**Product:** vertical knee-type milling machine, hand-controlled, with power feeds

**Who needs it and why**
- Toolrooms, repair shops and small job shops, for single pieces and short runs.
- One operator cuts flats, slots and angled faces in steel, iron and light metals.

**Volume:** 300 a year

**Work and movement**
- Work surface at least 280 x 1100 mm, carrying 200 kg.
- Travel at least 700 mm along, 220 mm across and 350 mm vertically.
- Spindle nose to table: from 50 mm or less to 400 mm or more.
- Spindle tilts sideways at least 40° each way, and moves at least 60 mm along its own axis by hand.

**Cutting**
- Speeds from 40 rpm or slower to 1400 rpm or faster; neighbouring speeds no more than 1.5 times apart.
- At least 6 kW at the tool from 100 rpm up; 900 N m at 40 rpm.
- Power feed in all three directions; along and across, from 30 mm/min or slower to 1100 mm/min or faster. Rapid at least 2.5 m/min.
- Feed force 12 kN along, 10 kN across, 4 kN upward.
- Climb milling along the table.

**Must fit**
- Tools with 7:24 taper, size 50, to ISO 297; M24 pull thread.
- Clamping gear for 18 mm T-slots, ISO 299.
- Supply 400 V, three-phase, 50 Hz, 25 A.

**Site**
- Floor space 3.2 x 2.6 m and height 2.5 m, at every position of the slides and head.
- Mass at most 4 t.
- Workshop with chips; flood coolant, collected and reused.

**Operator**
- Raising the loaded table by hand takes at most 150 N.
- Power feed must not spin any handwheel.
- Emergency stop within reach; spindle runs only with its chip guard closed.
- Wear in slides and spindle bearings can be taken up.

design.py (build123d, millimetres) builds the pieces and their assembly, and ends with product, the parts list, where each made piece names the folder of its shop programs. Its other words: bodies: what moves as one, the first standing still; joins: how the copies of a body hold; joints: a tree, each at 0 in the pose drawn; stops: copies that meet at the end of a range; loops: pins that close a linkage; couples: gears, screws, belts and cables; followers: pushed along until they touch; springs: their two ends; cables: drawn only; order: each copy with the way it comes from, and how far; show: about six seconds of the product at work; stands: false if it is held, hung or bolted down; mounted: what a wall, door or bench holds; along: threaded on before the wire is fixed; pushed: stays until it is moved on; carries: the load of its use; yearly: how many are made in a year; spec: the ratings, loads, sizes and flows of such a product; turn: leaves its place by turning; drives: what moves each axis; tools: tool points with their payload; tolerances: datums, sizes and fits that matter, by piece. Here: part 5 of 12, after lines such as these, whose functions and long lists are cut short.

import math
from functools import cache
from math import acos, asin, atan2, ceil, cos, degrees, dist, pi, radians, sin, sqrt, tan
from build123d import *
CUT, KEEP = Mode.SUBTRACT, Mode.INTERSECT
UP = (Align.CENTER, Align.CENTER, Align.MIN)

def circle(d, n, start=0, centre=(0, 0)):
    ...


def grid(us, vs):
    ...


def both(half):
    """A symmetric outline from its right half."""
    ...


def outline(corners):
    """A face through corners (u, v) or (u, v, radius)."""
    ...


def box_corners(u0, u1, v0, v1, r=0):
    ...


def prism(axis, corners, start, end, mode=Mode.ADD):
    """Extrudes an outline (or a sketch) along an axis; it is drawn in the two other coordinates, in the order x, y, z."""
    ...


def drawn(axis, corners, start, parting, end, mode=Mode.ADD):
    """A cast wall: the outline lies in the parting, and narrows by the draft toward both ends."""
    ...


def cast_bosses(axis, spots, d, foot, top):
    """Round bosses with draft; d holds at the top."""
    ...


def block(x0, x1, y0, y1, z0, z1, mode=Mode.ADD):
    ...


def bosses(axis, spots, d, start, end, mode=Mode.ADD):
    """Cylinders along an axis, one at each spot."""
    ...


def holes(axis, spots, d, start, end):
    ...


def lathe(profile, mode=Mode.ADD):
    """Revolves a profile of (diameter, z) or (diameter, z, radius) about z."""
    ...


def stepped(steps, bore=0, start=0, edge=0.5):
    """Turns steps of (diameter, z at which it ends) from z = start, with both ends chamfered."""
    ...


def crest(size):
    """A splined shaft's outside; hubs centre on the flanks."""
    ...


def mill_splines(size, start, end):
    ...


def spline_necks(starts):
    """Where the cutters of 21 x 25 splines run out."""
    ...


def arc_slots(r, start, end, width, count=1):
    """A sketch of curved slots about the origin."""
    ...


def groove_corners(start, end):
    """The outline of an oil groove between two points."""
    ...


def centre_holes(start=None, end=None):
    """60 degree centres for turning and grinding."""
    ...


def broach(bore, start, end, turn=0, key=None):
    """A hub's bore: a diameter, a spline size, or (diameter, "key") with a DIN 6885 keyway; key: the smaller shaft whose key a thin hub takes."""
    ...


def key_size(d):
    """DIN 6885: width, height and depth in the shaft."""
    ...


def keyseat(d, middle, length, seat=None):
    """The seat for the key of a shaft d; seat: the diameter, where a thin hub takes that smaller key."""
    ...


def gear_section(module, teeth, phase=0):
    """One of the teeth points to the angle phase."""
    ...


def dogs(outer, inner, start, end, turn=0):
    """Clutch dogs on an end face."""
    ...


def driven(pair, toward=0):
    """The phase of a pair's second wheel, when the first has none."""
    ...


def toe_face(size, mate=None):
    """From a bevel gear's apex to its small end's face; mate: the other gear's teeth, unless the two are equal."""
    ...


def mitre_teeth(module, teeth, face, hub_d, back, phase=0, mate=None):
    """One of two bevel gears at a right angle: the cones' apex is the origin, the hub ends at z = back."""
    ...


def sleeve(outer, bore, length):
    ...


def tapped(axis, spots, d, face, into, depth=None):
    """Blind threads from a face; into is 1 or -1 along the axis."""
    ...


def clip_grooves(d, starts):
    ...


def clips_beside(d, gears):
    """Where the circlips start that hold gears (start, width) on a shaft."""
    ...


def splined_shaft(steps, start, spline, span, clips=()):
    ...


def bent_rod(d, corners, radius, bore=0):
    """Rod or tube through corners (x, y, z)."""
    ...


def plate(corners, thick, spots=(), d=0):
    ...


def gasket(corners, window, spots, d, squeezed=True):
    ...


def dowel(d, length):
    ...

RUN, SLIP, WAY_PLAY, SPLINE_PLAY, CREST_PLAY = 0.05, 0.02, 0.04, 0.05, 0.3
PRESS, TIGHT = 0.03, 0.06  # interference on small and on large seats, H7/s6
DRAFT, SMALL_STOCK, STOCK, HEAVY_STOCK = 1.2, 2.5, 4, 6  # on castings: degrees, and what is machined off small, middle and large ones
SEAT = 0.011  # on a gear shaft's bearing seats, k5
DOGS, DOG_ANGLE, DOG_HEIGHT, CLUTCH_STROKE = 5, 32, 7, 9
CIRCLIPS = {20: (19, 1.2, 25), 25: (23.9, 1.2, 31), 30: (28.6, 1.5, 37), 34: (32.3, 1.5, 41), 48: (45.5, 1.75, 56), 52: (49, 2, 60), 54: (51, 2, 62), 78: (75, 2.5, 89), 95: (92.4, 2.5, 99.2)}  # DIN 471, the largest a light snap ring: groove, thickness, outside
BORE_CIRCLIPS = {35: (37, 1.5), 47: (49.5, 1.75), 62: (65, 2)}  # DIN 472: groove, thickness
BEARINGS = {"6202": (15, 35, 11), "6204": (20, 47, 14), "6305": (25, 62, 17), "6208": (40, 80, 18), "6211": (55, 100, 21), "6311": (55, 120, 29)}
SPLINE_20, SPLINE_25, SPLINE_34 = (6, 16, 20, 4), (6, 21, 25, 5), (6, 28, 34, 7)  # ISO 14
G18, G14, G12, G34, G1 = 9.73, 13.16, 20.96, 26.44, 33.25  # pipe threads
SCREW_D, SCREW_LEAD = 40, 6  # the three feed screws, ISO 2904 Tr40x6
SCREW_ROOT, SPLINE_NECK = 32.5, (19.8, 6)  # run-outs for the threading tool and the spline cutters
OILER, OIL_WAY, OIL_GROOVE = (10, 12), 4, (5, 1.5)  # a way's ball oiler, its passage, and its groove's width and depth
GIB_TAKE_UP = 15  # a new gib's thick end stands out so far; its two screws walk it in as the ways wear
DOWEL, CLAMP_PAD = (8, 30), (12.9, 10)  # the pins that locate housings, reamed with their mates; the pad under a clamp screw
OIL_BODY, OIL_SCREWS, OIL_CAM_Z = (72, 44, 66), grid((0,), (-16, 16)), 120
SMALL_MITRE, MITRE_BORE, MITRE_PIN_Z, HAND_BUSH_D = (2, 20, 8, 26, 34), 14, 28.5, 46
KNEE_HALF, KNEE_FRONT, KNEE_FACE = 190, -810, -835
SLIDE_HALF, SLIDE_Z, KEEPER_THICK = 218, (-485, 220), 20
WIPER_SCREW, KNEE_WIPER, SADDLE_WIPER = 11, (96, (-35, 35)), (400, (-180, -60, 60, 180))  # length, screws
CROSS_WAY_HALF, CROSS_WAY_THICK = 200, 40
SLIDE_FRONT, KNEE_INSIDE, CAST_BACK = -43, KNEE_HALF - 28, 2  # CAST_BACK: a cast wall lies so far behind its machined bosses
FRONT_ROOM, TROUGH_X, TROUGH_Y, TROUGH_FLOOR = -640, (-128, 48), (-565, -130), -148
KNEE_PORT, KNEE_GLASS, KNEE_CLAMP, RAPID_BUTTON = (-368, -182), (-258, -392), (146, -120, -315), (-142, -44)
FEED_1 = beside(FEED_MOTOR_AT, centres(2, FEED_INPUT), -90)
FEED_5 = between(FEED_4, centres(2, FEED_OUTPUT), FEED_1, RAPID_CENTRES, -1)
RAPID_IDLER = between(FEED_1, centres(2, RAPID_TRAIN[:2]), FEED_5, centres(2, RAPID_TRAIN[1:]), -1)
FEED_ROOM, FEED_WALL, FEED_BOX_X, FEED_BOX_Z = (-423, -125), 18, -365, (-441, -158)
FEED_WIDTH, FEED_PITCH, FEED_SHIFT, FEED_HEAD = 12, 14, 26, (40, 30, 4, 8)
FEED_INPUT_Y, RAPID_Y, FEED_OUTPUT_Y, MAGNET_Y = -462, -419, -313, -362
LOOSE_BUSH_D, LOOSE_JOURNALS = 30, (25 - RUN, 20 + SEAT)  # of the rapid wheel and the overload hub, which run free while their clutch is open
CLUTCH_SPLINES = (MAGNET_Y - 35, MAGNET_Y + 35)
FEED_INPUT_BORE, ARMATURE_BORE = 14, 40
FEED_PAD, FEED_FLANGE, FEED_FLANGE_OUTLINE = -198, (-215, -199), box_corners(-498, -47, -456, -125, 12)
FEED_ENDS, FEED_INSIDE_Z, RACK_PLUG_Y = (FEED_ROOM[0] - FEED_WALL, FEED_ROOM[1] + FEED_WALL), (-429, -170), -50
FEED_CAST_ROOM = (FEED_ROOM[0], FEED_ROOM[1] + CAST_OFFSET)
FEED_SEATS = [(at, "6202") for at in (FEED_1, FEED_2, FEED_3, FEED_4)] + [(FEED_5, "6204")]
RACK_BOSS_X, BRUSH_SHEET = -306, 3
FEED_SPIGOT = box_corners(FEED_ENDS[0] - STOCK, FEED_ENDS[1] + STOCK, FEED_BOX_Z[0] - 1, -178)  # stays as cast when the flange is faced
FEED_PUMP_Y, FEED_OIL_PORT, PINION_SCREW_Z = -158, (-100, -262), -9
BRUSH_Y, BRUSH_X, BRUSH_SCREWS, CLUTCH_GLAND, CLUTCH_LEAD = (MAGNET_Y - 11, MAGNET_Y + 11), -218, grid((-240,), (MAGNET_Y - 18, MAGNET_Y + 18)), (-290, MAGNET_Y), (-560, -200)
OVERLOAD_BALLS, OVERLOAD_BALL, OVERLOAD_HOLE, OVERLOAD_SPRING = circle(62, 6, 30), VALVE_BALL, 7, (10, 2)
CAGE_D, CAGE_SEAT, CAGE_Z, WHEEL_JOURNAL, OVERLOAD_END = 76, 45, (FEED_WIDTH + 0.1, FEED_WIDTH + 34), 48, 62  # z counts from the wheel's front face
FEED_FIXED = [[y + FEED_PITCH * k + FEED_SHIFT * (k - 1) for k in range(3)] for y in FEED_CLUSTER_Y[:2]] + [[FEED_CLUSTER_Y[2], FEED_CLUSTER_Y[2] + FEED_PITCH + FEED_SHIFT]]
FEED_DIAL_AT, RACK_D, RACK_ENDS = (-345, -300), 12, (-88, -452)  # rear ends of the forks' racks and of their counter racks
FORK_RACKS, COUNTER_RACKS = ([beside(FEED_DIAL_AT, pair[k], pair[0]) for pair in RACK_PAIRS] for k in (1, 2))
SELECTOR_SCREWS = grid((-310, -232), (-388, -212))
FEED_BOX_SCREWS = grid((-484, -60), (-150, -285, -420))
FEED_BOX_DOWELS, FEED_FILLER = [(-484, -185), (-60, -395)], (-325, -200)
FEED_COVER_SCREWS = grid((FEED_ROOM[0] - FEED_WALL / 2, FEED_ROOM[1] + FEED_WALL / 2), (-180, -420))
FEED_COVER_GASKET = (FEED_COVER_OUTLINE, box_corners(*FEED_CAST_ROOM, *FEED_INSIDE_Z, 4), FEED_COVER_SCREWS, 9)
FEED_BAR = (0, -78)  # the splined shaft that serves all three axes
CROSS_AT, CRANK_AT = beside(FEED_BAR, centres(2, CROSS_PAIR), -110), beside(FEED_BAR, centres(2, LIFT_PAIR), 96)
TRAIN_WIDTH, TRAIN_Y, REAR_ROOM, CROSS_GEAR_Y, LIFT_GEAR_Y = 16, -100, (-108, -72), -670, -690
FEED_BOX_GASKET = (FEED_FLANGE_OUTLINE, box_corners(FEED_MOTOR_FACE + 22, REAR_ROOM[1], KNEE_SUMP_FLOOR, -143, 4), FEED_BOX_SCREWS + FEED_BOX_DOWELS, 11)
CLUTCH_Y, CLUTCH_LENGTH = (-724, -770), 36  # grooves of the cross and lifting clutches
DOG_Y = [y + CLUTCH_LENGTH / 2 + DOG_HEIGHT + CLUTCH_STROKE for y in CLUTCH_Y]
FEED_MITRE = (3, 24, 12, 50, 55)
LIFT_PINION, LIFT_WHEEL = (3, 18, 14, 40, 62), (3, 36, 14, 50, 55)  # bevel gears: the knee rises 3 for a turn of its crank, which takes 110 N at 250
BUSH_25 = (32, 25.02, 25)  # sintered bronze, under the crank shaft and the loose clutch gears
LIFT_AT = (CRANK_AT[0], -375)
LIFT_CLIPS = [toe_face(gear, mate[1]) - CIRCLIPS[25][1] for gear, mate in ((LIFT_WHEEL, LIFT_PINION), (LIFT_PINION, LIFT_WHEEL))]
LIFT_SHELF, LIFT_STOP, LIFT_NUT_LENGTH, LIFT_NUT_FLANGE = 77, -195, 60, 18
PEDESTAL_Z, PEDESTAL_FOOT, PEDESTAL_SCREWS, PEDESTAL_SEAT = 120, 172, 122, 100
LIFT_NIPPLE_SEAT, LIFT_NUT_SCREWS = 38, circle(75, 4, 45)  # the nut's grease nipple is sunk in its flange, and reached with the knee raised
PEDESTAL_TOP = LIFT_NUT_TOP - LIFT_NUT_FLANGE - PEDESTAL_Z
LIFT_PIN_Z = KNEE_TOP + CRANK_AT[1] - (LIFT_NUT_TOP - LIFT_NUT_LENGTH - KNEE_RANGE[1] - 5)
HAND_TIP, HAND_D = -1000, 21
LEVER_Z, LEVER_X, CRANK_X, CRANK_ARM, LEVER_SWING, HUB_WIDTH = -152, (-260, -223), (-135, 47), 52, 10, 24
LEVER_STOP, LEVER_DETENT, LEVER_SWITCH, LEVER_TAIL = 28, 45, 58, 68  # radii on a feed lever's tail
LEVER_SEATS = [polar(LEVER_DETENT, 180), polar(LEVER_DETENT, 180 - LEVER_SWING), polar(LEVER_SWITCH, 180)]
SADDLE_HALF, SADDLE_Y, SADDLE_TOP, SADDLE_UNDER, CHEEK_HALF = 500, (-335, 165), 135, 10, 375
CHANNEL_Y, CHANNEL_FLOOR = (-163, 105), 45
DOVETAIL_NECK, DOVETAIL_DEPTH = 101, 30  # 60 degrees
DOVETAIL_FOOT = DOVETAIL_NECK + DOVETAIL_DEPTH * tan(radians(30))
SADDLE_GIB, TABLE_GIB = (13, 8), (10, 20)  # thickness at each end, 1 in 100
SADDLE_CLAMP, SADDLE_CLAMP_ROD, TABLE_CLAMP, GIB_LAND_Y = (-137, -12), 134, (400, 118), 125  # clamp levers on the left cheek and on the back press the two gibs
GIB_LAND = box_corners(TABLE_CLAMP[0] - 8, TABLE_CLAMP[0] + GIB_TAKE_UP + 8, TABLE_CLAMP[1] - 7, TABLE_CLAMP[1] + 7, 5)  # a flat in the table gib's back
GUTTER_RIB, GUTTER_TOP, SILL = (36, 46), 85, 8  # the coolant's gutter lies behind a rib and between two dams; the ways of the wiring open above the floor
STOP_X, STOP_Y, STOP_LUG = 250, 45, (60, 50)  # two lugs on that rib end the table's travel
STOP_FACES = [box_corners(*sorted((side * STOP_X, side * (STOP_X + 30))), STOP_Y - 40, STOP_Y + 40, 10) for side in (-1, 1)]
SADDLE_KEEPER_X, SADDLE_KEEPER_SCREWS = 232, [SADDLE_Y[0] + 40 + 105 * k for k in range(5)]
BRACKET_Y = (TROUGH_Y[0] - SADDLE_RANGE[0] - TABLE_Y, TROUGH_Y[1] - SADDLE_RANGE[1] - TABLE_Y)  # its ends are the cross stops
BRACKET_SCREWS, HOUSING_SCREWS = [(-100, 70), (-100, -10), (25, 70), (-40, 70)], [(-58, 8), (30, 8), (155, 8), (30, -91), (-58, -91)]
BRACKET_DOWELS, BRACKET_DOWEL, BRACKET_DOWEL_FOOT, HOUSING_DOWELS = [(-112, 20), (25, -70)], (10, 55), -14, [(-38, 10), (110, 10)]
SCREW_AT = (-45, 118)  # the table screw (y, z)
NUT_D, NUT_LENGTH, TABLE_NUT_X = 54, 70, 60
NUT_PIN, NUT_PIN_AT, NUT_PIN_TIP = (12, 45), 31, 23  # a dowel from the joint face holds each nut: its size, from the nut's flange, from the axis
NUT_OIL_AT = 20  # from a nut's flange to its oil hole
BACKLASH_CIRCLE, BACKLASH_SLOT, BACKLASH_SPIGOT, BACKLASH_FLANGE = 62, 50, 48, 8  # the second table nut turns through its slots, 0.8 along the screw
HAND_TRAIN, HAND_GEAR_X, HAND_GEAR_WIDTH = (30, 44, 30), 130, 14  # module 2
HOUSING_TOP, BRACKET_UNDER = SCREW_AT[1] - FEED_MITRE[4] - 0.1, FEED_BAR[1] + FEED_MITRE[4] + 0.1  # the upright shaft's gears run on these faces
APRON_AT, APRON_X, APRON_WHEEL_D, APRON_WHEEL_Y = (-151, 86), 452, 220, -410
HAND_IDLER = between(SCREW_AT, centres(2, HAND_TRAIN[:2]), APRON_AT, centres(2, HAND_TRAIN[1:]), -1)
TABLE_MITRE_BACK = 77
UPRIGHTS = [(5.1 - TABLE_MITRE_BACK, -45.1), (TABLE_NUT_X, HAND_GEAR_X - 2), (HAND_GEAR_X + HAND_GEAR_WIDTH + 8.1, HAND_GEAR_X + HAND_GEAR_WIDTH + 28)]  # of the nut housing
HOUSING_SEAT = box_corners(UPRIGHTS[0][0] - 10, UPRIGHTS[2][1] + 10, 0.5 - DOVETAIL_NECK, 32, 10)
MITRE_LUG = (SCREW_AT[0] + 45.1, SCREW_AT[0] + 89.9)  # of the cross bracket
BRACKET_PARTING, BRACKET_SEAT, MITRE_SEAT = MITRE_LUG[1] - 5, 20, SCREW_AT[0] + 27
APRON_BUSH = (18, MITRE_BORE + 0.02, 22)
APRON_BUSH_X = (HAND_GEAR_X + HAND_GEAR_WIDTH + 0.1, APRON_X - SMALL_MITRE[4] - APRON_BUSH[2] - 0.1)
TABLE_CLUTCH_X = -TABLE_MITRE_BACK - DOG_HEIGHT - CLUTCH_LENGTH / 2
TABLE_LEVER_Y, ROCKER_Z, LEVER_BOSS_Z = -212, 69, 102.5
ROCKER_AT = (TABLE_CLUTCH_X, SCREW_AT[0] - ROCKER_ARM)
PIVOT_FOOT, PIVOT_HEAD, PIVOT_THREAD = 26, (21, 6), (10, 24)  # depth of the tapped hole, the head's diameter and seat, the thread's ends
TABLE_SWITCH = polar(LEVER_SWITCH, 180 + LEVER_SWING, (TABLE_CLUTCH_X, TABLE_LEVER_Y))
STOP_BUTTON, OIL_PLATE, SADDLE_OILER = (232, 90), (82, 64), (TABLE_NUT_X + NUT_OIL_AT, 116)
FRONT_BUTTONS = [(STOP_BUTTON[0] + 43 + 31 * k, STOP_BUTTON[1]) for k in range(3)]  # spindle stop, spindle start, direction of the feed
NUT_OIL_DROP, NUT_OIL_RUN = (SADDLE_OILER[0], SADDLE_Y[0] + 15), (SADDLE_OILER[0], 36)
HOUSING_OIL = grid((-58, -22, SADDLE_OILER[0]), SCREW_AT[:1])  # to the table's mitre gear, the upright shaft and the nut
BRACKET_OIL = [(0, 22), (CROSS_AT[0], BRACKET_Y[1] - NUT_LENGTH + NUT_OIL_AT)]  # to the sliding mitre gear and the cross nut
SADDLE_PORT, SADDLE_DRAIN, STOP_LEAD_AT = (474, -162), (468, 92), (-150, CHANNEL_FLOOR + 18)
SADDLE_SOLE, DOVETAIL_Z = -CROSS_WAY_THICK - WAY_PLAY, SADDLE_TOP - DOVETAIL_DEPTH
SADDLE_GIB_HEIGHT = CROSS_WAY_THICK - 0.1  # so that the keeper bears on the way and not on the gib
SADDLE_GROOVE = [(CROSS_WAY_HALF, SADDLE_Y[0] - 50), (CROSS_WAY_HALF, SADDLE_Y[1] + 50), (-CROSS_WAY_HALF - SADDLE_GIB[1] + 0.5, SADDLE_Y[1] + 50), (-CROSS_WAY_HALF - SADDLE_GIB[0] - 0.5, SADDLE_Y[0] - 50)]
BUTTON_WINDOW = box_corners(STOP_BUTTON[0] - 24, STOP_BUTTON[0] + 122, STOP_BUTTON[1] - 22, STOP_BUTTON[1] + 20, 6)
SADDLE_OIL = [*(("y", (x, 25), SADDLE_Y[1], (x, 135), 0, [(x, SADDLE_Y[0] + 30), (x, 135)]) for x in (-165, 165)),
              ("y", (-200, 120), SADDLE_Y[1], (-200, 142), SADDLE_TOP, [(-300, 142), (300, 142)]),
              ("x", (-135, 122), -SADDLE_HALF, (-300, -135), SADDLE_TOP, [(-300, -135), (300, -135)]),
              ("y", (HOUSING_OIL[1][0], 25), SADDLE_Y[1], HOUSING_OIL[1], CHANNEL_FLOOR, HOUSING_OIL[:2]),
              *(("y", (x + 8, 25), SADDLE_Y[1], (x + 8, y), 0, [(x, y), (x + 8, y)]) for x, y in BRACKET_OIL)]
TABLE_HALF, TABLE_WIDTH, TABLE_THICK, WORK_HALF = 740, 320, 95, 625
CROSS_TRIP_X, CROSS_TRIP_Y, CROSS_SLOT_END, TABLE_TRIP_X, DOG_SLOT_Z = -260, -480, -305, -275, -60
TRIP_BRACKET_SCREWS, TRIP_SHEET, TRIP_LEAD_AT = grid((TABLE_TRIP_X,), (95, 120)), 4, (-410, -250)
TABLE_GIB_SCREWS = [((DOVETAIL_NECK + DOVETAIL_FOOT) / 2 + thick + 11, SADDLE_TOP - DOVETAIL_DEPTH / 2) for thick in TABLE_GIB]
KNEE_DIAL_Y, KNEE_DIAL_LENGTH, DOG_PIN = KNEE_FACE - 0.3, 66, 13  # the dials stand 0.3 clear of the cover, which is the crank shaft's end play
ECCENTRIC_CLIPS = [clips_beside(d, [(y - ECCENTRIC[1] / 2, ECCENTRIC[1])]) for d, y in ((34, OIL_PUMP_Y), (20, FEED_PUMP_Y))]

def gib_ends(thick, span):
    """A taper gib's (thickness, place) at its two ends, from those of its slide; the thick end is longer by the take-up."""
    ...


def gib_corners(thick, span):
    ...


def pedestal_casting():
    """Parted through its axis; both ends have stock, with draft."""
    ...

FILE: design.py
def make_pedestal():
    with BuildPart() as pedestal:
        add(pedestal_casting())
        lathe([(0, 0), (2 * PEDESTAL_FOOT, 0), (2 * PEDESTAL_FOOT, PEDESTAL_SEAT), (96, PEDESTAL_SEAT, 0.8), (96, PEDESTAL_TOP), (0, PEDESTAL_TOP)], KEEP)
        holes("z", [(0, 0)], 60, 0, PEDESTAL_TOP)
        holes("z", circle(PEDESTAL_SCREWS, 4, 45), 13.5, 0, PEDESTAL_SEAT)
        tapped("z", LIFT_NUT_SCREWS, 6, PEDESTAL_TOP, -1, 20)
    return pedestal.part


def make_lifting_nut():
    with BuildPart() as nut:
        stepped([(60 - SLIP, -LIFT_NUT_FLANGE), (89, 0)], SCREW_D, start=-LIFT_NUT_LENGTH)
        holes("z", LIFT_NUT_SCREWS, 6.6, -LIFT_NUT_FLANGE, 0)
        holes("z", LIFT_NUT_SCREWS, 11, -LIFT_NUT_FLANGE / 2, 0)
        holes("x", [(0, -LIFT_NUT_FLANGE / 2)], 12, LIFT_NIPPLE_SEAT, 50)
        tapped("x", [(0, -LIFT_NUT_FLANGE / 2)], 6, LIFT_NIPPLE_SEAT, -1, 7)
        holes("x", [(0, -LIFT_NUT_FLANGE / 2)], OIL_WAY, 0, LIFT_NIPPLE_SEAT)
    return nut.part


MITRE_CLIP = toe_face(FEED_MITRE) - CIRCLIPS[25][1]


def make_lifting_screw():
    """z runs down from the bevel gears' apex."""
    with BuildPart() as screw:
        stepped([(25 - RUN, LIFT_WHEEL[4]), (30 - 0.02, LIFT_SHELF + 16), (48, LIFT_SHELF + 26), (SCREW_ROOT, LIFT_SHELF + 36), (SCREW_D, LIFT_PIN_Z + 11)], start=LIFT_CLIPS[0] - 3, edge=1)
        centre_holes(end=LIFT_PIN_Z + 11)
        spline_necks([LIFT_WHEEL[4] - SPLINE_NECK[1]])
        mill_splines(SPLINE_25, LIFT_CLIPS[0] - 3, LIFT_WHEEL[4])
        clip_grooves(25, [LIFT_CLIPS[0]])
        holes("x", [(0, LIFT_PIN_Z)], 10, -SCREW_D, SCREW_D)
    return screw.part


def clutch_clips(k):
    return [CLUTCH_Y[k] - CLUTCH_LENGTH / 2 - CIRCLIPS[25][1], DOG_Y[k] - CIRCLIPS[25][1] - 0.1]


def hand_end(k):
    """The front of cross screw and crank shaft: splines for the clutch, and a groove for the loose crank's catch."""
    spline_necks([KNEE_FRONT + 4 - SPLINE_NECK[1], DOG_Y[k] + 2])
    mill_splines(SPLINE_25, KNEE_FRONT + 4, DOG_Y[k] + 2)
    clip_grooves(25, clutch_clips(k))
    lathe(box_corners(17, 24, HAND_TIP + 6, HAND_TIP + 11), CUT)
    holes("x", [(0, KNEE_DIAL_Y - KNEE_DIAL_LENGTH - DOG_PIN)], 6, -15, 15)


def make_cross_screw():
    with BuildPart() as screw:
        stepped([(HAND_D - RUN, KNEE_FRONT + 4), (25 - RUN, FRONT_ROOM - 13), (30 - 0.02, TROUGH_Y[0]), (SCREW_D, TROUGH_Y[0] + 30), (SCREW_ROOT, TROUGH_Y[0] + 40),
                 (SCREW_D, TROUGH_Y[1] + 5)], start=HAND_TIP, edge=1.5)
        hand_end(0)
        centre_holes(HAND_TIP, TROUGH_Y[1] + 5)
    return screw.part


def make_crank_shaft():
    end = LIFT_AT[1] - LIFT_CLIPS[1] + 3
    with BuildPart() as shaft:
        stepped([(HAND_D - RUN, KNEE_FRONT + 4), (25 - RUN, end)], start=HAND_TIP, edge=1)
        hand_end(1)
        centre_holes(HAND_TIP, end)
        spline_necks([LIFT_AT[1] - LIFT_PINION[4]])
        mill_splines(SPLINE_25, LIFT_AT[1] - LIFT_PINION[4], end)
        clip_grooves(25, [LIFT_AT[1] - toe_face(LIFT_PINION, LIFT_WHEEL[1])])
    return shaft.part


def make_crank_dog():
    """Pinned to a hand shaft: the loose crank or wheel runs on its nose and engages its dogs."""
    with BuildPart() as dog:
        stepped([(58, 26), (55, 26 + DOG_HEIGHT), (34, 84)], HAND_D, edge=1.5)
        with BuildSketch(Plane.XY.offset(26)):
            with PolarLocations(33, DOGS, 180 / DOGS):
                SlotOverall(30, 15)
        extrude(amount=DOG_HEIGHT, mode=CUT)
        holes("x", [(0, DOG_PIN)], 6, -30, 30)
    return dog.part


def clutch_gear(k, pair, gear_y, end, toward):
    """Runs loose on its shaft, on bronze bushes; its dogs stand on z = 0 and point to -z."""
    with BuildPart() as gear:
        prism("z", gear_section(2, pair[1], driven(pair, toward)), gear_y - DOG_Y[k], gear_y - DOG_Y[k] + TRAIN_WIDTH)
        bosses("z", [(0, 0)], 56, 0, end - DOG_Y[k])
        dogs(54, 36, -DOG_HEIGHT, 0, 180 / DOGS)
        holes("z", [(0, 0)], BUSH_25[0], 0, end - DOG_Y[k])
    return gear.part


def dog_clutch(d, groove, dog_bore):
    """Its groove's middle is z = 0; the dogs point to +z."""
    half = CLUTCH_LENGTH / 2
    stepped([(d, -6.05), (groove, 6.05), (d, half)], start=-half)
    dogs(54, dog_bore, half, half + DOG_HEIGHT)


def make_axis_clutch():
    with BuildPart() as clutch:
        dog_clutch(56, 40, 36)
        broach(SPLINE_25, -CLUTCH_LENGTH, CLUTCH_LENGTH)
    return clutch.part


def make_idler_stud():
    with BuildPart() as stud:
        stepped([(20 - RUN, TRAIN_Y + TRAIN_WIDTH + 0.1), (25 + PRESS, -30)], start=TRAIN_Y - 5)
        clip_grooves(20, [TRAIN_Y - 1.3])
    return stud.part


def lever_shaft(reach, crank_hole="y"):
    """From the crank, reach inside the face z = 0, out through the lever's hub."""
    with BuildPart() as shaft:
        stepped([(16 - RUN, HUB_WIDTH)], start=-reach - 12)
        holes("y", [(0, HUB_WIDTH / 2 + 7)], 5, -10, 10)
        holes(crank_hole, [(0, -reach - 6)], 5, -10, 10)
    return shaft.part


def make_lever_hub():
    """The rod stands out toward -y; the tail carries the stop slot, two detent seats and one for the ball switch."""
    with BuildPart() as hub:
        bosses("z", [(0, 0)], 40, 0.1, HUB_WIDTH)
        chamfer(hub.edges().sort_by(Axis.Z)[-1], 1)
        prism("z", [(0, -14), (0, 14), (-LEVER_TAIL, 19, 6), (-LEVER_TAIL, -19, 6)], 0.1, 10)
        fillet(hub.edges().filter_by(Axis.Z).filter_by_position(Axis.X, -20, -1), 8)
        holes("z", [(0, 0)], 16, 0, HUB_WIDTH)
        holes("y", [(0, HUB_WIDTH / 2 + 7)], 5, -20, 20)
        holes("y", [(0, 8.5)], 12, -20, 0)
        prism("z", arc_slots(LEVER_STOP, 180 - LEVER_SWING, 180, 6.02), 0, 7, CUT)
        with Locations(LEVER_SEATS):
            detent_seat()
    return hub.part


def crank_arm(arm, hub):
    with BuildPart() as crank:
        prism("z", [(-14, -14, 12), (arm + 10, -10, 8), (arm + 10, 10, 8), (-14, 14, 12)], 0, 12)
        bosses("z", [(0, 0)], 24, 0, hub)
        holes("z", [(0, 0)], 16, 0, hub)
        holes("z", [(arm, 0)], 12, 0, 12)
        holes("y", [(0, 6)], 5, -15, 15)
    return crank.part


def lever_rod(corners):
    """Rod 16, bent, with M12 at both ends."""
    first, second, before, last = (Vector(corners[k]) for k in (0, 1, -2, -1))
    root, tip = (second - first).normalized(), (last - before).normalized()
    with BuildPart() as rod:
        add(bent_rod(16, [tuple(first + root * 11), *corners[1:-1], tuple(last - tip * 19)], 24))
        with Locations(Plane(first, z_dir=root), Plane(last, z_dir=-tip)):
            Cylinder(6, 20, align=UP)
    return rod.part


def in_hub(path):
    return [(up, -forward, 8.5) for up, forward in path]


def knob_place(corners):
    return Plane(corners[-1], z_dir=Vector(corners[-1]) - Vector(corners[-2])).location


def make_knee_clamp_screw():
    out = KNEE_HALF - KNEE_CLAMP[0]
    with BuildPart() as screw:
        lathe([(0, 2), (4, 2), (20, 10), (20, out - 2), (16.4, out - 2), (16.4, out + 3), (52, out + 3), (52, out + 28), (36, out + 36), (0, out + 36)])
        holes("x", [(0, out + 16)], 14, 4, 26)
    return screw.part


def make_knee_clamp_rod():
    with BuildPart() as rod:
        lathe([(0, 2), (4, 2), (15.9, 7.95), (15.9, -KNEE_CLAMP[1]), (0, -KNEE_CLAMP[1])])
    return rod.part


def make_lever_handle():
    with BuildPart() as handle:
        lathe([(0, 0), (13, 0), (14 + PRESS, 1.5), (14 + PRESS, 130), (20, 205, 6), (0, 205)])
    return handle.part


# ================================================================ feed gearbox
FEED_CLIPS = [clips_beside(20, [(RAPID_Y, FEED_WIDTH)]), clips_beside(20, [(y, FEED_WIDTH) for y in FEED_FIXED[0]]),
              clips_beside(20, [(y, FEED_WIDTH) for y in FEED_FIXED[1] + FEED_FIXED[2]]), clips_beside(20, [(FEED_OUTPUT_Y, FEED_WIDTH)])]


def feed_box_casting():
    """The outside, parted at the flange's face; the core forms the bearing walls and the floor that reach into the knee."""
    face, front, rear = FEED_FLANGE[1] + STOCK, FEED_ENDS[0] - SMALL_STOCK, FEED_ENDS[1] + SMALL_STOCK
    with BuildPart() as box:
        drawn("x", box_corners(front - STOCK, rear + STOCK, FEED_BOX_Z[0] - STOCK, FEED_BOX_Z[1] + STOCK, 10), FEED_BOX_X - STOCK, face, face)
        drawn("x", box_corners(rear - 10, RACK_PLUG_Y + HEAVY_STOCK, -378, -214, 14), FEED_BOX_X + 2, RACK_BOSS_X, RACK_BOSS_X)
        drawn("x", FEED_FLANGE_OUTLINE, FEED_FLANGE[0], face, face)
        for span in ((front, FEED_CAST_ROOM[0]), (FEED_CAST_ROOM[1], rear)):
            prism("y", [(face, FEED_BOX_Z[0]), (-58, FEED_BOX_Z[0], 10), (-58, -290, 20), (-125, -180, 20), (face, -180)], *span)
        block(face, -70, front, rear, FEED_BOX_Z[0], FEED_INSIDE_Z[0])
        block(FEED_1[0] - 38, -70, FEED_PUMP_Y - 22, FEED_PUMP_Y + 22, FEED_INSIDE_Z[0], FEED_1[1] - OIL_CAM_Z + SMALL_STOCK)
        bosses("y", [FEED_OIL_PORT], 26, FEED_ROOM[1] - 1, FEED_CAST_ROOM[1])
    return box.part


def feed_box_room():
    face = FEED_FLANGE[1] + STOCK
    with BuildPart() as room:
        prism("x", box_corners(*FEED_CAST_ROOM, *FEED_INSIDE_Z, 4), FEED_BOX_X - STOCK, face)
        prism("y", [(FEED_FLANGE[0], -176), (FEED_FLANGE[1], -156), (face, -156), (face, -176)], *FEED_CAST_ROOM)  # room for the output wheel
    return room.part


def make_feed_box():
    front, rear = FEED_ENDS
    with BuildPart() as box:
        add(feed_box_casting())
        add(feed_box_room(), mode=CUT)
        # cover face, flange, both end faces and the oil pump's pad
        block(FEED_BOX_X - STOCK, FEED_BOX_X, -600, 0, -600, 0, CUT)
        with BuildPart(mode=CUT):
            block(FEED_FLANGE[1], FEED_FLANGE[1] + STOCK, -600, 0, -600, 0)
            prism("x", FEED_SPIGOT, FEED_FLANGE[1], 0, CUT)
        block(FEED_BOX_X, FEED_FLANGE[0] - 1, front - 10, front, -600, 0, CUT)
        block(FEED_BOX_X, RACK_BOSS_X + 1, RACK_PLUG_Y, 0, -600, 0, CUT)
        block(FEED_1[0] - 39, -60, FEED_PUMP_Y - 27, FEED_ROOM[1] - 3, FEED_1[1] - OIL_CAM_Z, FEED_1[1] - OIL_CAM_Z + STOCK, CUT)
        for at, number in FEED_SEATS:
            _, d, width = BEARINGS[number]
            groove, thick = BORE_CIRCLIPS[d]
            for wall, out in zip(FEED_ROOM, (-1, 1)):
                holes("y", [at], d, wall, wall + out * 30)
                holes("y", [at], groove, wall + out * width, wall + out * (width + thick + 0.1))
        holes("y", FORK_RACKS + COUNTER_RACKS[:2], RACK_D + 1, front, FEED_ROOM[0])
        holes("y", FORK_RACKS, RACK_D, FEED_ROOM[1], RACK_PLUG_Y)
        tapped("y", FORK_RACKS, 14, RACK_PLUG_Y, -1, 14)  # these plugs end the racks' stroke
        holes("y", SELECTOR_SCREWS, 8, front, FEED_ROOM[0])
        holes("y", [FEED_OIL_PORT], G14, FEED_ROOM[1] - 1, rear + STOCK)
        holes("x", FEED_BOX_SCREWS, 11, *FEED_FLANGE)
        holes("x", FEED_BOX_DOWELS, DOWEL[0], *FEED_FLANGE)
        holes("y", [RAPID_IDLER], 25, front - STOCK, FEED_ROOM[0])
        tapped("x", FEED_COVER_SCREWS, 8, FEED_BOX_X, 1)
        holes("z", [(FEED_1[0] + x, FEED_PUMP_Y + y) for x, y in OIL_SCREWS], 6, FEED_BOX_Z[0], FEED_1[1] - OIL_CAM_Z)
        for spots, d, seat in ((BRUSH_SCREWS, 6.6, 14), ([CLUTCH_GLAND], 12, 25), ([FEED_FILLER], G34, 36)):
            holes("z", spots, d, FEED_INSIDE_Z[1], FEED_BOX_Z[1])
            holes("z", spots, seat, FEED_BOX_Z[1], FEED_BOX_Z[1] + 2 * STOCK)
    return box.part


def make_feed_box_gasket():
    """Hard gasket card, as the centres of two gear pairs hang on its thickness."""
    return gasket(*FEED_BOX_GASKET, squeezed=False)


def make_feed_cover_gasket():
    return gasket(*FEED_COVER_GASKET)


def make_brush_bracket():
    """Hangs under the feed box's roof and holds a brush to each clutch's slip ring."""
    t, roof, foot = BRUSH_SHEET, FEED_INSIDE_Z[1], FEED_5[1] - 12
    end = BRUSH_SCREWS[0][0] - 10
    with BuildPart() as bracket:
        prism("y", [(end, roof), (BRUSH_X, roof, 2 * t), (BRUSH_X, foot), (BRUSH_X - t, foot), (BRUSH_X - t, roof - t, t), (end, roof - t)], MAGNET_Y - 28, MAGNET_Y + 28)
        holes("z", BRUSH_SCREWS, 6, roof - t, roof)
        holes("x", grid(BRUSH_Y, FEED_5[1:]), 10, BRUSH_X - t, BRUSH_X)
    return bracket.part


def brush_holder():
    """The brush's tip is z = 0."""
    with BuildPart() as holder:
        stepped([(5, 6), (10, 38), (4, 46)])
    return holder.part

def make_overload_hub():
    """Carries the feed clutch's armature, the output wheel, which is free on it, and the keyed ball cage."""
    with BuildPart() as hub:
        stepped([(ARMATURE_BORE + TIGHT, -4), (56, 0), (WHEEL_JOURNAL - RUN, CAGE_Z[0]), (CAGE_SEAT - SLIP, CAGE_Z[1] - 1), (CAGE_SEAT - 2.5, CAGE_Z[1] + 2), (CAGE_SEAT, OVERLOAD_END)], LOOSE_BUSH_D, start=MAGNET_Y + 35 - FEED_OUTPUT_Y)
        keyseat(22, sum(CAGE_Z) / 2, 20, CAGE_SEAT)
    return hub.part


def make_ball_cage():
    width, height, sunk = key_size(22)
    with BuildPart() as cage:
        stepped([(CAGE_D, CAGE_Z[1])], CAGE_SEAT, start=CAGE_Z[0])
        block(0, CAGE_SEAT / 2 + height - sunk + 0.3, -width / 2, width / 2, *CAGE_Z, CUT)
        holes("z", OVERLOAD_BALLS, OVERLOAD_BALL + 0.25, *CAGE_Z)
    return cage.part


def make_spring_plate():
    return sleeve(CAGE_D, CAGE_SEAT + 0.25, 4)


def feed_shaft(clips):
    return splined_shaft([(15 + SEAT, FEED_ROOM[0]), (crest(SPLINE_20), FEED_ROOM[1]), (15 + SEAT, FEED_ROOM[1] + 11)], FEED_ROOM[0] - 11, SPLINE_20, FEED_ROOM, clips)


def make_feed_input_shaft():
    steps = [(FEED_INPUT_BORE + SLIP, FEED_INPUT_Y + 22), (15 + SEAT, FEED_ROOM[0]), (crest(SPLINE_20), FEED_ROOM[1]), (15 + SEAT, FEED_ROOM[1] + 11)]
    with BuildPart() as shaft:
        add(splined_shaft(steps, FEED_INPUT_Y, SPLINE_20, FEED_ROOM, FEED_CLIPS[0] + ECCENTRIC_CLIPS[1]))
        keyseat(FEED_INPUT_BORE, FEED_INPUT_Y + 11, 20)
    return shaft.part


def make_clutch_shaft():
    """Splined under the two clutches; on both sides the loose wheels' bushes run on plain ground journals."""
    seat, end, (front, rear) = FEED_ROOM[1] + 14, TRAIN_Y + TRAIN_WIDTH, CLUTCH_SPLINES
    steps = [(20 + SEAT, FEED_ROOM[0]), (LOOSE_JOURNALS[0], rear), (LOOSE_JOURNALS[1], seat), (15, seat + 6), (crest(SPLINE_20), end + 5)]
    with BuildPart() as shaft:
        add(splined_shaft(steps, FEED_ROOM[0] - 14, SPLINE_25, CLUTCH_SPLINES))
        spline_necks([front])
        clip_grooves(20, [FEED_OUTPUT_Y + OVERLOAD_END, end])
        mill_splines(SPLINE_20, seat + 6, end + 5)
    return shaft.part


def magnet_clutch():
    with BuildPart() as clutch:
        stepped([(82, 22), (76, 35)])
        broach(SPLINE_25, 0, 35)
    return clutch.part


# ================================================================ saddle
def dovetail_strip(front, ends):
    """A solid along the saddle between a flank or face in front (its two corners, top first) and the rear flank; ends: how far that is set back, and at which x."""
    sections = [outline([*front, (DOVETAIL_FOOT + gap, SADDLE_TOP - DOVETAIL_DEPTH), (DOVETAIL_NECK + gap, SADDLE_TOP)]).moved(Plane.YZ.offset(x).location) for gap, x in ends]
    with BuildPart(mode=Mode.PRIVATE) as strip:
        loft(sections, ruled=True)
    return strip.part


def saddle_casting():
    """The outside, parted at the apron's top; ways, sole, front, back and ends have stock."""
    (front, rear), sole, stock = SADDLE_Y, SADDLE_SOLE - STOCK, 2 * STOCK
    x, y = TABLE_CLUTCH_X, TABLE_LEVER_Y
    with BuildPart() as saddle:
        drawn("z", box_corners(-SADDLE_HALF - stock, SADDLE_HALF + stock, front - stock, rear + stock, 8), sole, SADDLE_TOP, SADDLE_TOP)
        prism("y", both([(CROSS_WAY_HALF - STOCK - 2, -STOCK, 6), (CROSS_WAY_HALF - STOCK, sole), (CHEEK_HALF - 1, sole, 14), (CHEEK_HALF + 1, SADDLE_UNDER, 8), (2 * SADDLE_HALF, SADDLE_UNDER), (2 * SADDLE_HALF, SADDLE_TOP)]),
              2 * front, 2 * rear, KEEP)
        drawn("z", box_corners(-SADDLE_HALF - stock, SADDLE_HALF + stock, -TABLE_WIDTH / 2 - 4, rear + stock, 8), SADDLE_TOP, SADDLE_TOP, SADDLE_TOP + STOCK)
        drawn("z", box_corners(x - LEVER_TAIL - 4, x + 22, y - 22, y + 22, 18), SADDLE_TOP, SADDLE_TOP, SADDLE_TOP + 22 + STOCK)
        for side in (-1, 1):
            drawn("z", box_corners(*sorted((side * 294, side * (CHEEK_HALF - 18))), front + 20, rear - 20, 12), sole, sole, CHANNEL_FLOOR - 20, CUT)
    return saddle.part


def saddle_rooms():
    """The channel into which the table's brackets run, and the apron's rooms for hand drive, clutch rocker and wiring"""
    front, floor, out = SADDLE_Y[0], CHANNEL_FLOOR - CAST_BACK, SADDLE_HALF + 15
    x, y = TABLE_CLUTCH_X, TABLE_LEVER_Y
    with BuildPart() as rooms:
        prism("x", [(CHANNEL_Y[0], floor, 6), (CHANNEL_Y[1], floor, 6), (DOVETAIL_FOOT + 2, DOVETAIL_Z - 2), (DOVETAIL_FOOT + 2, DOVETAIL_Z + 5), (DOVETAIL_NECK, SADDLE_TOP + 10),
                    (10 - DOVETAIL_NECK, SADDLE_TOP + 10), (STOCK - DOVETAIL_FOOT, DOVETAIL_Z), (CHANNEL_Y[0], DOVETAIL_Z + 8, 6)], -out, out)
        prism("z", box_corners(UPRIGHTS[0][0] - 4, UPRIGHTS[2][1] + 4, 2 - DOVETAIL_NECK, 26, 10), floor, CHANNEL_FLOOR + STOCK, CUT)  # the nut housing's pad
        # the gutter: its well, rib and dams, and the lugs that stop the table
        prism("z", box_corners(CHEEK_HALF + 10, SADDLE_HALF - 10, GUTTER_RIB[1], SADDLE_DRAIN[1] + 20, 10), SADDLE_UNDER + 16, CHANNEL_FLOOR + 6)
        block(-out, out, *GUTTER_RIB, floor, GUTTER_TOP, CUT)
        for side in (-1, 1):
            block(side * (SADDLE_HALF - 10), side * out, GUTTER_RIB[0], SADDLE_Y[1], floor, GUTTER_TOP, CUT)
            prism("z", box_corners(*sorted((side * (STOP_X - STOP_LUG[0]), side * (STOP_X + STOCK))), STOP_Y - STOP_LUG[1] / 2, STOP_Y + STOP_LUG[1] / 2, 4), floor, DOVETAIL_Z - 2, CUT)
        # hand drive
        block(HAND_GEAR_X - 16, APRON_X + 26, APRON_AT[0] - 37, -125, floor, 110)
        block(HAND_GEAR_X - 3, HAND_GEAR_X + 16, APRON_AT[0] - 37, -DOVETAIL_FOOT, floor, 121)
        block(HAND_GEAR_X - 3, HAND_GEAR_X + 16, APRON_AT[0], 0, CHANNEL_FLOOR + STOCK, 112)
        block(HAND_GEAR_X - 4, HAND_GEAR_X + 22, HAND_IDLER[0] - 49, HAND_IDLER[0] + 70, 6, CHANNEL_FLOOR + STOCK)
        for start in (APRON_BUSH_X[0] + CAST_BACK, APRON_BUSH_X[1] - CAST_BACK):
            block(start, start + APRON_BUSH[2], APRON_AT[0] - 38, APRON_AT[0] + 16, floor, 122, CUT)
        # wiring rooms, and the ports that join them to each other and to the channel
        prism("z", box_corners(-440, 100, front + 22, CHANNEL_Y[0] - 25, 15), floor, SADDLE_TOP - 22)
        prism("z", box_corners(160, 400, front + 22, CHANNEL_Y[0] - 50, 15), floor, SADDLE_TOP - 22)
        prism("x", box_corners(front + 40, front + 100, 55, 100, 12), 95, 165)
        for middle in (-340, x, 300):
            block(middle - 40, middle + 40, CHANNEL_Y[0] - 55, CHANNEL_Y[0] + 8, floor + SILL, 104)
        holes("z", [SADDLE_PORT], 32, floor, floor + SILL)
        # bosses of the rocker and the feed lever
        holes("z", [ROCKER_AT], 32, floor, ROCKER_Z + STOCK)
        prism("z", box_corners(x - LEVER_TAIL - 4, x + 22, y - 22, y + 22, 18), LEVER_BOSS_Z + CAST_BACK, SADDLE_TOP, CUT)
        holes("z", [(x, y)], 30, LEVER_BOSS_Z - STOCK, SADDLE_TOP)
    return rooms.part


def make_saddle():
    (front, rear), x, y = SADDLE_Y, TABLE_CLUTCH_X, TABLE_LEVER_Y
    with BuildPart() as saddle:
        add(saddle_casting())
        add(saddle_rooms(), mode=CUT)
        prism("x", [(front, SADDLE_SOLE), (rear, SADDLE_SOLE), (rear, SADDLE_TOP), (y + 30, SADDLE_TOP), (y + 30, SADDLE_TOP + 22), (y - 30, SADDLE_TOP + 22), (y - 30, SADDLE_TOP), (front, SADDLE_TOP, 8)],
              -SADDLE_HALF, SADDLE_HALF, KEEP)
        prism("z", both([(SADDLE_HALF, front, 10), (SADDLE_HALF, rear)]), SADDLE_SOLE, 2 * SADDLE_TOP, KEEP)
        # ways, with their gibs, keepers, wipers and oil
        prism("z", SADDLE_GROOVE, SADDLE_SOLE, 0, CUT)
        add(dovetail_strip([(-DOVETAIL_NECK, SADDLE_TOP), (-DOVETAIL_FOOT, DOVETAIL_Z)], zip(TABLE_GIB, (-SADDLE_HALF, SADDLE_HALF))), mode=CUT)
        tapped("z", grid((-SADDLE_KEEPER_X, SADDLE_KEEPER_X), SADDLE_KEEPER_SCREWS), 12, SADDLE_SOLE, 1)
        for thick, face, into in zip(SADDLE_GIB, SADDLE_Y, (1, -1)):
            tapped("y", [(-CROSS_WAY_HALF - thick - 10, -CROSS_WAY_THICK / 2)], 10, face, into, 32)
            tapped("y", grid(SADDLE_WIPER[1], (WIPER_SCREW,)), 5, face, into)
        for at, side in zip(TABLE_GIB_SCREWS, (-1, 1)):
            tapped("x", [at], 10, side * SADDLE_HALF, -side, 32)
        for axis, at, face, riser, level, ends in SADDLE_OIL:
            holes(axis, [at], OILER[0], face, face - math.copysign(OILER[1], face))
            holes(axis, [at], OIL_WAY, face, riser["xy".index(axis)] - math.copysign(3, face))
            holes("z", [riser], OIL_WAY - 1, level, at[1])
            prism("z", groove_corners(*ends), level - OIL_GROOVE[1], level + OIL_GROOVE[1], CUT)
        holes("z", [NUT_OIL_DROP], OIL_WAY, 0, SADDLE_OILER[1])
        holes("y", [NUT_OIL_RUN], OIL_WAY + 1, front, SCREW_AT[0] + 3)
        holes("z", HOUSING_OIL[2:], OIL_WAY, NUT_OIL_RUN[1], CHANNEL_FLOOR)
        tapped("z", [NUT_OIL_DROP], 6, 0, 1, 8)
        tapped("y", [NUT_OIL_RUN], 6, front, 1, 8)
        # clamps
        holes("x", [SADDLE_CLAMP], 16, -CHEEK_HALF - 2, 22 - CHEEK_HALF)
        holes("x", [SADDLE_CLAMP], CLAMP_PAD[0] + 0.1, -CHEEK_HALF, -CROSS_WAY_HALF)
        holes("y", [TABLE_CLAMP], 16, GIB_LAND_Y + CLAMP_PAD[1] + 2, rear)
        holes("y", [TABLE_CLAMP], 14, DOVETAIL_NECK, rear)
        # table drive
        prism("z", HOUSING_SEAT, CHANNEL_FLOOR, DOVETAIL_Z, CUT)
        holes("z", [(0, SCREW_AT[0])], 30, 0, CHANNEL_FLOOR)
        holes("z", BRACKET_SCREWS, 13.5, 0, CHANNEL_FLOOR)
        holes("z", BRACKET_SCREWS, 20, BRACKET_SEAT, CHANNEL_FLOOR)
        tapped("z", HOUSING_SCREWS, 12, CHANNEL_FLOOR, -1)
        holes("z", BRACKET_DOWELS, BRACKET_DOWEL[0], 0, CHANNEL_FLOOR)
        holes("z", HOUSING_DOWELS, DOWEL[0], CHANNEL_FLOOR - DOWEL[1] / 2, CHANNEL_FLOOR)
        for corners in STOP_FACES:
            prism("z", corners, GUTTER_TOP + 2, DOVETAIL_Z, CUT)
        holes("x", [APRON_AT], APRON_BUSH[0], HAND_GEAR_X, APRON_X)
        holes("y", [(APRON_X, APRON_AT[1])], HAND_BUSH_D, front, APRON_AT[0] - 30)
        # rocker and feed lever
        holes("z", [ROCKER_AT], 34, ROCKER_Z, ROCKER_Z + STOCK)
        holes("z", [ROCKER_AT], 12, 0, ROCKER_Z)
        holes("z", [ROCKER_AT], PIVOT_HEAD[0] + 1, 0, PIVOT_HEAD[1])
        tapped("z", [ROCKER_AT], 16, 0, 1, PIVOT_FOOT)
        holes("z", [(x, y)], 32, LEVER_BOSS_Z - STOCK, LEVER_BOSS_Z)
        holes("z", [(x, y)], 16, ROCKER_Z, SADDLE_TOP + 22)
        holes("z", [(x - LEVER_STOP, y)], 6, SADDLE_TOP + 12, SADDLE_TOP + 22)
        tapped("z", [(x - LEVER_DETENT, y), TABLE_SWITCH], 8, SADDLE_TOP + 22, -1, 22)
        holes("z", [TABLE_SWITCH], 6.8, LEVER_BOSS_Z, SADDLE_TOP)
        # plates, trips, leads and the drain
        prism("y", BUTTON_WINDOW, front, front + 23, CUT)
        tapped("y", BUTTON_PLATE_SCREWS + OIL_PLATE_SCREWS, 5, front, 1)
        holes("y", [SADDLE_OILER], 10, front, front + 18)
        prism("y", cross_dog_slot(), CROSS_SLOT_END, rear, CUT)
        tapped("y", TRIP_BRACKET_SCREWS, 6, rear, -1, 20)
        holes("z", [TRIP_LEAD_AT], 12, SADDLE_UNDER, CHANNEL_FLOOR)
        holes("x", [STOP_LEAD_AT], 18, CHEEK_HALF, APRON_X)
        holes("z", [SADDLE_DRAIN], G1, SADDLE_UNDER, SADDLE_UNDER + 20)
        holes("z", [SADDLE_PORT], 20, SADDLE_UNDER, CHANNEL_FLOOR + SILL + 3.75)  # the tap runs out in the channel's wall
    return saddle.part


BUTTON_PLATE_SCREWS = grid((STOP_BUTTON[0] - 34, STOP_BUTTON[0] + 130), (STOP_BUTTON[1] - 24, STOP_BUTTON[1] + 24))
OIL_PLATE_SCREWS = grid((OIL_PLATE[0] - 26, OIL_PLATE[0] + 26), (OIL_PLATE[1],))


def make_button_plate():
    x, z = STOP_BUTTON
    with BuildPart() as panel:
        prism("y", box_corners(x - 42, x + 138, z - 34, z + 34, 4), -2, 0)
        holes("y", [STOP_BUTTON, *FRONT_BUTTONS], 22.3, -2, 0)
        holes("y", BUTTON_PLATE_SCREWS, 5.5, -2, 0)
    return panel.part


def make_oiling_plate():
    x, z = OIL_PLATE
    with BuildPart() as chart:
        prism("y", box_corners(x - 34, x + 34, z - 32, z + 32, 4), -2, 0)
        holes("y", OIL_PLATE_SCREWS, 5.5, -2, 0)
    return chart.part


def make_saddle_keeper():
    middle = sum(SADDLE_Y) / 2
    return plate(box_corners(-54, 18, SADDLE_Y[0] - middle, SADDLE_Y[1] - middle), KEEPER_THICK, [(0, y - middle) for y in SADDLE_KEEPER_SCREWS], 13.5)


def make_saddle_gib():
    return plate(gib_corners(SADDLE_GIB, SADDLE_Y), SADDLE_GIB_HEIGHT)


def make_table_gib():
    with BuildPart() as gib:
        add(dovetail_strip([(DOVETAIL_NECK + WAY_PLAY, SADDLE_TOP), (DOVETAIL_FOOT + WAY_PLAY, DOVETAIL_Z)], gib_ends(TABLE_GIB, (-SADDLE_HALF, SADDLE_HALF))))
        block(-SADDLE_HALF, SADDLE_HALF + GIB_TAKE_UP, 0, SADDLE_Y[1], SADDLE_TOP - 0.5, SADDLE_TOP, CUT)
        prism("y", GIB_LAND, GIB_LAND_Y, SADDLE_Y[1], CUT)
    return gib.part


def make_saddle_clamp_rod():
    return dowel(CLAMP_PAD[0], SADDLE_CLAMP_ROD)


def cross_bracket_casting():
    """Parted across both lugs; the joint face, both ends and the bosses have stock."""
    x0, x1, (front, rear), parting = TROUGH_X[0] + 2, TROUGH_X[1] - 2, BRACKET_Y, BRACKET_PARTING
    with BuildPart() as bracket:
        drawn("y", box_corners(x0, x1, BRACKET_UNDER - 5, 5.5, 4), front - SMALL_STOCK, parting, rear + SMALL_STOCK)
        drawn("y", [(-60, -8), (-36, FEED_BAR[1] - 36, 20), (36, FEED_BAR[1] - 36, 30), (36, -8)], MITRE_LUG[0] + CAST_BACK, parting, MITRE_LUG[1] - CAST_BACK)
        drawn("y", [(x0 + 1, -8), (x0 + 1, TROUGH_FLOOR + 2, 30), (CROSS_AT[0] + 36, TROUGH_FLOOR + 2, 30), (CROSS_AT[0] + 42, -8)], rear - NUT_LENGTH + CAST_BACK, parting, rear - 8)
        for face, out in zip(MITRE_LUG, (-1, 1)):
            cast_bosses("y", [FEED_BAR], 62, face - out * CAST_BACK, face + out * SMALL_STOCK)
        cast_bosses("y", [CROSS_AT], 64, rear - NUT_LENGTH + CAST_BACK, rear - NUT_LENGTH - SMALL_STOCK)
    return bracket.part


def make_cross_bracket():
    """Hangs from the saddle into the knee: carries the cross nut and the sliding mitre gear."""
    nut = BRACKET_Y[1] - NUT_LENGTH
    with BuildPart() as bracket:
        add(cross_bracket_casting())
        prism("z", box_corners(TROUGH_X[0] + 1, TROUGH_X[1] - 1, *BRACKET_Y, 13), TROUGH_FLOOR, 0, KEEP)
        for face, out in zip(MITRE_LUG, (-1, 1)):
            holes("y", [FEED_BAR], 66, face, face + out * STOCK)
        holes("y", [CROSS_AT], 68, nut - STOCK, nut)
        holes("y", [FEED_BAR], 48, *BRACKET_Y)
        holes("y", [CROSS_AT], NUT_D, *BRACKET_Y)
        holes("z", [(CROSS_AT[0], nut + NUT_PIN_AT)], NUT_PIN[0], CROSS_AT[1], 0)
        prism("y", box_corners(-37, 37, BRACKET_UNDER - 30, BRACKET_UNDER, 11), BRACKET_Y[0], MITRE_SEAT, CUT)
        holes("z", [(0, SCREW_AT[0])], 25, BRACKET_UNDER, 0)
        tapped("z", BRACKET_SCREWS, 12, 0, -1)
        holes("z", BRACKET_DOWELS, BRACKET_DOWEL[0], BRACKET_DOWEL_FOOT - 2, 0)
        for at, (_, z) in zip(BRACKET_OIL, (FEED_BAR, CROSS_AT)):
            holes("z", [at], OIL_WAY + 3, z, 0)
    return bracket.part


def make_feed_nut():
    with BuildPart() as nut:
        stepped([(NUT_D + 8, 0), (NUT_D + TIGHT, NUT_LENGTH - 8)], SCREW_D, start=-8)
        holes("x", [(0, NUT_PIN_AT)], NUT_PIN[0] + 0.1, NUT_PIN_TIP, NUT_D)
        holes("x", [(0, NUT_OIL_AT)], OIL_WAY, 0, NUT_D)
    return nut.part


def make_backlash_nut():
    """Turned until it bears on the screw's other flanks, then clamped through its slots."""
    with BuildPart() as nut:
        stepped([(BACKLASH_SPIGOT - RUN, 0), (76, BACKLASH_FLANGE), (50, 45)], SCREW_D, start=-3)
        prism("z", arc_slots(BACKLASH_CIRCLE / 2, 45 - BACKLASH_SLOT / 2, 45 + BACKLASH_SLOT / 2, 6.6, 4), 0, BACKLASH_FLANGE, CUT)
    return nut.part


def journalled_mitre(journal, clip, back):
    """A feed mitre gear whose hub runs in a bore, from a shoulder at z = 45 to a circlip."""
    mitre_teeth(*FEED_MITRE[:3], 60, 45, 180 / FEED_MITRE[1])
    stepped([(journal - RUN, back)], start=44)
    clip_grooves(journal, [clip])


def make_sliding_mitre_gear():
    with BuildPart() as gear:
        journalled_mitre(48, 90, 95)
        broach(SPLINE_25, 0, 95)
    return gear.part


def make_table_mitre_gear():
    with BuildPart() as gear:
        journalled_mitre(54, TABLE_MITRE_BACK - 5, TABLE_MITRE_BACK)
        dogs(53, 42, TABLE_MITRE_BACK, TABLE_MITRE_BACK + DOG_HEIGHT, 180 / DOGS)
        holes("z", [(0, 0)], SCREW_D + 0.5, 0, TABLE_MITRE_BACK)
    return gear.part


def make_upright_shaft():
    low, high = FEED_BAR[1], SCREW_AT[1]
    with BuildPart() as shaft:
        stepped([(25 - RUN, high - MITRE_CLIP + 3)], start=low + MITRE_CLIP - 3)
        centre_holes(low + MITRE_CLIP - 3, high - MITRE_CLIP + 3)
        spline_necks([low + FEED_MITRE[4] - SPLINE_NECK[1], high - FEED_MITRE[4]])
        mill_splines(SPLINE_25, low, low + FEED_MITRE[4])
        mill_splines(SPLINE_25, high - FEED_MITRE[4], high)
        clip_grooves(25, [low + MITRE_CLIP, high - toe_face(FEED_MITRE)])
    return shaft.part


def tongued_section():
    """A bore that slides on the table screw's crests, with a tongue in its keyway."""
    with BuildSketch(mode=Mode.PRIVATE) as bore:
        Circle((SCREW_D + 0.1) / 2)
        with Locations((SCREW_D / 2, 0)):
            Rectangle(9, 10 - RUN, mode=CUT)
    return bore.sketch


def make_table_clutch():
    with BuildPart() as clutch:
        dog_clutch(66, 52, 42)
        prism("z", tongued_section(), -CLUTCH_LENGTH, CLUTCH_LENGTH, CUT)
    return clutch.part


def make_screw_hand_gear():
    with BuildPart() as gear:
        prism("z", gear_section(2, HAND_TRAIN[0]), 0, HAND_GEAR_WIDTH)
        stepped([(52, HAND_GEAR_WIDTH + 8)], start=-1.9)
        prism("z", tongued_section(), -2, HAND_GEAR_WIDTH + 8, CUT)
    return gear.part
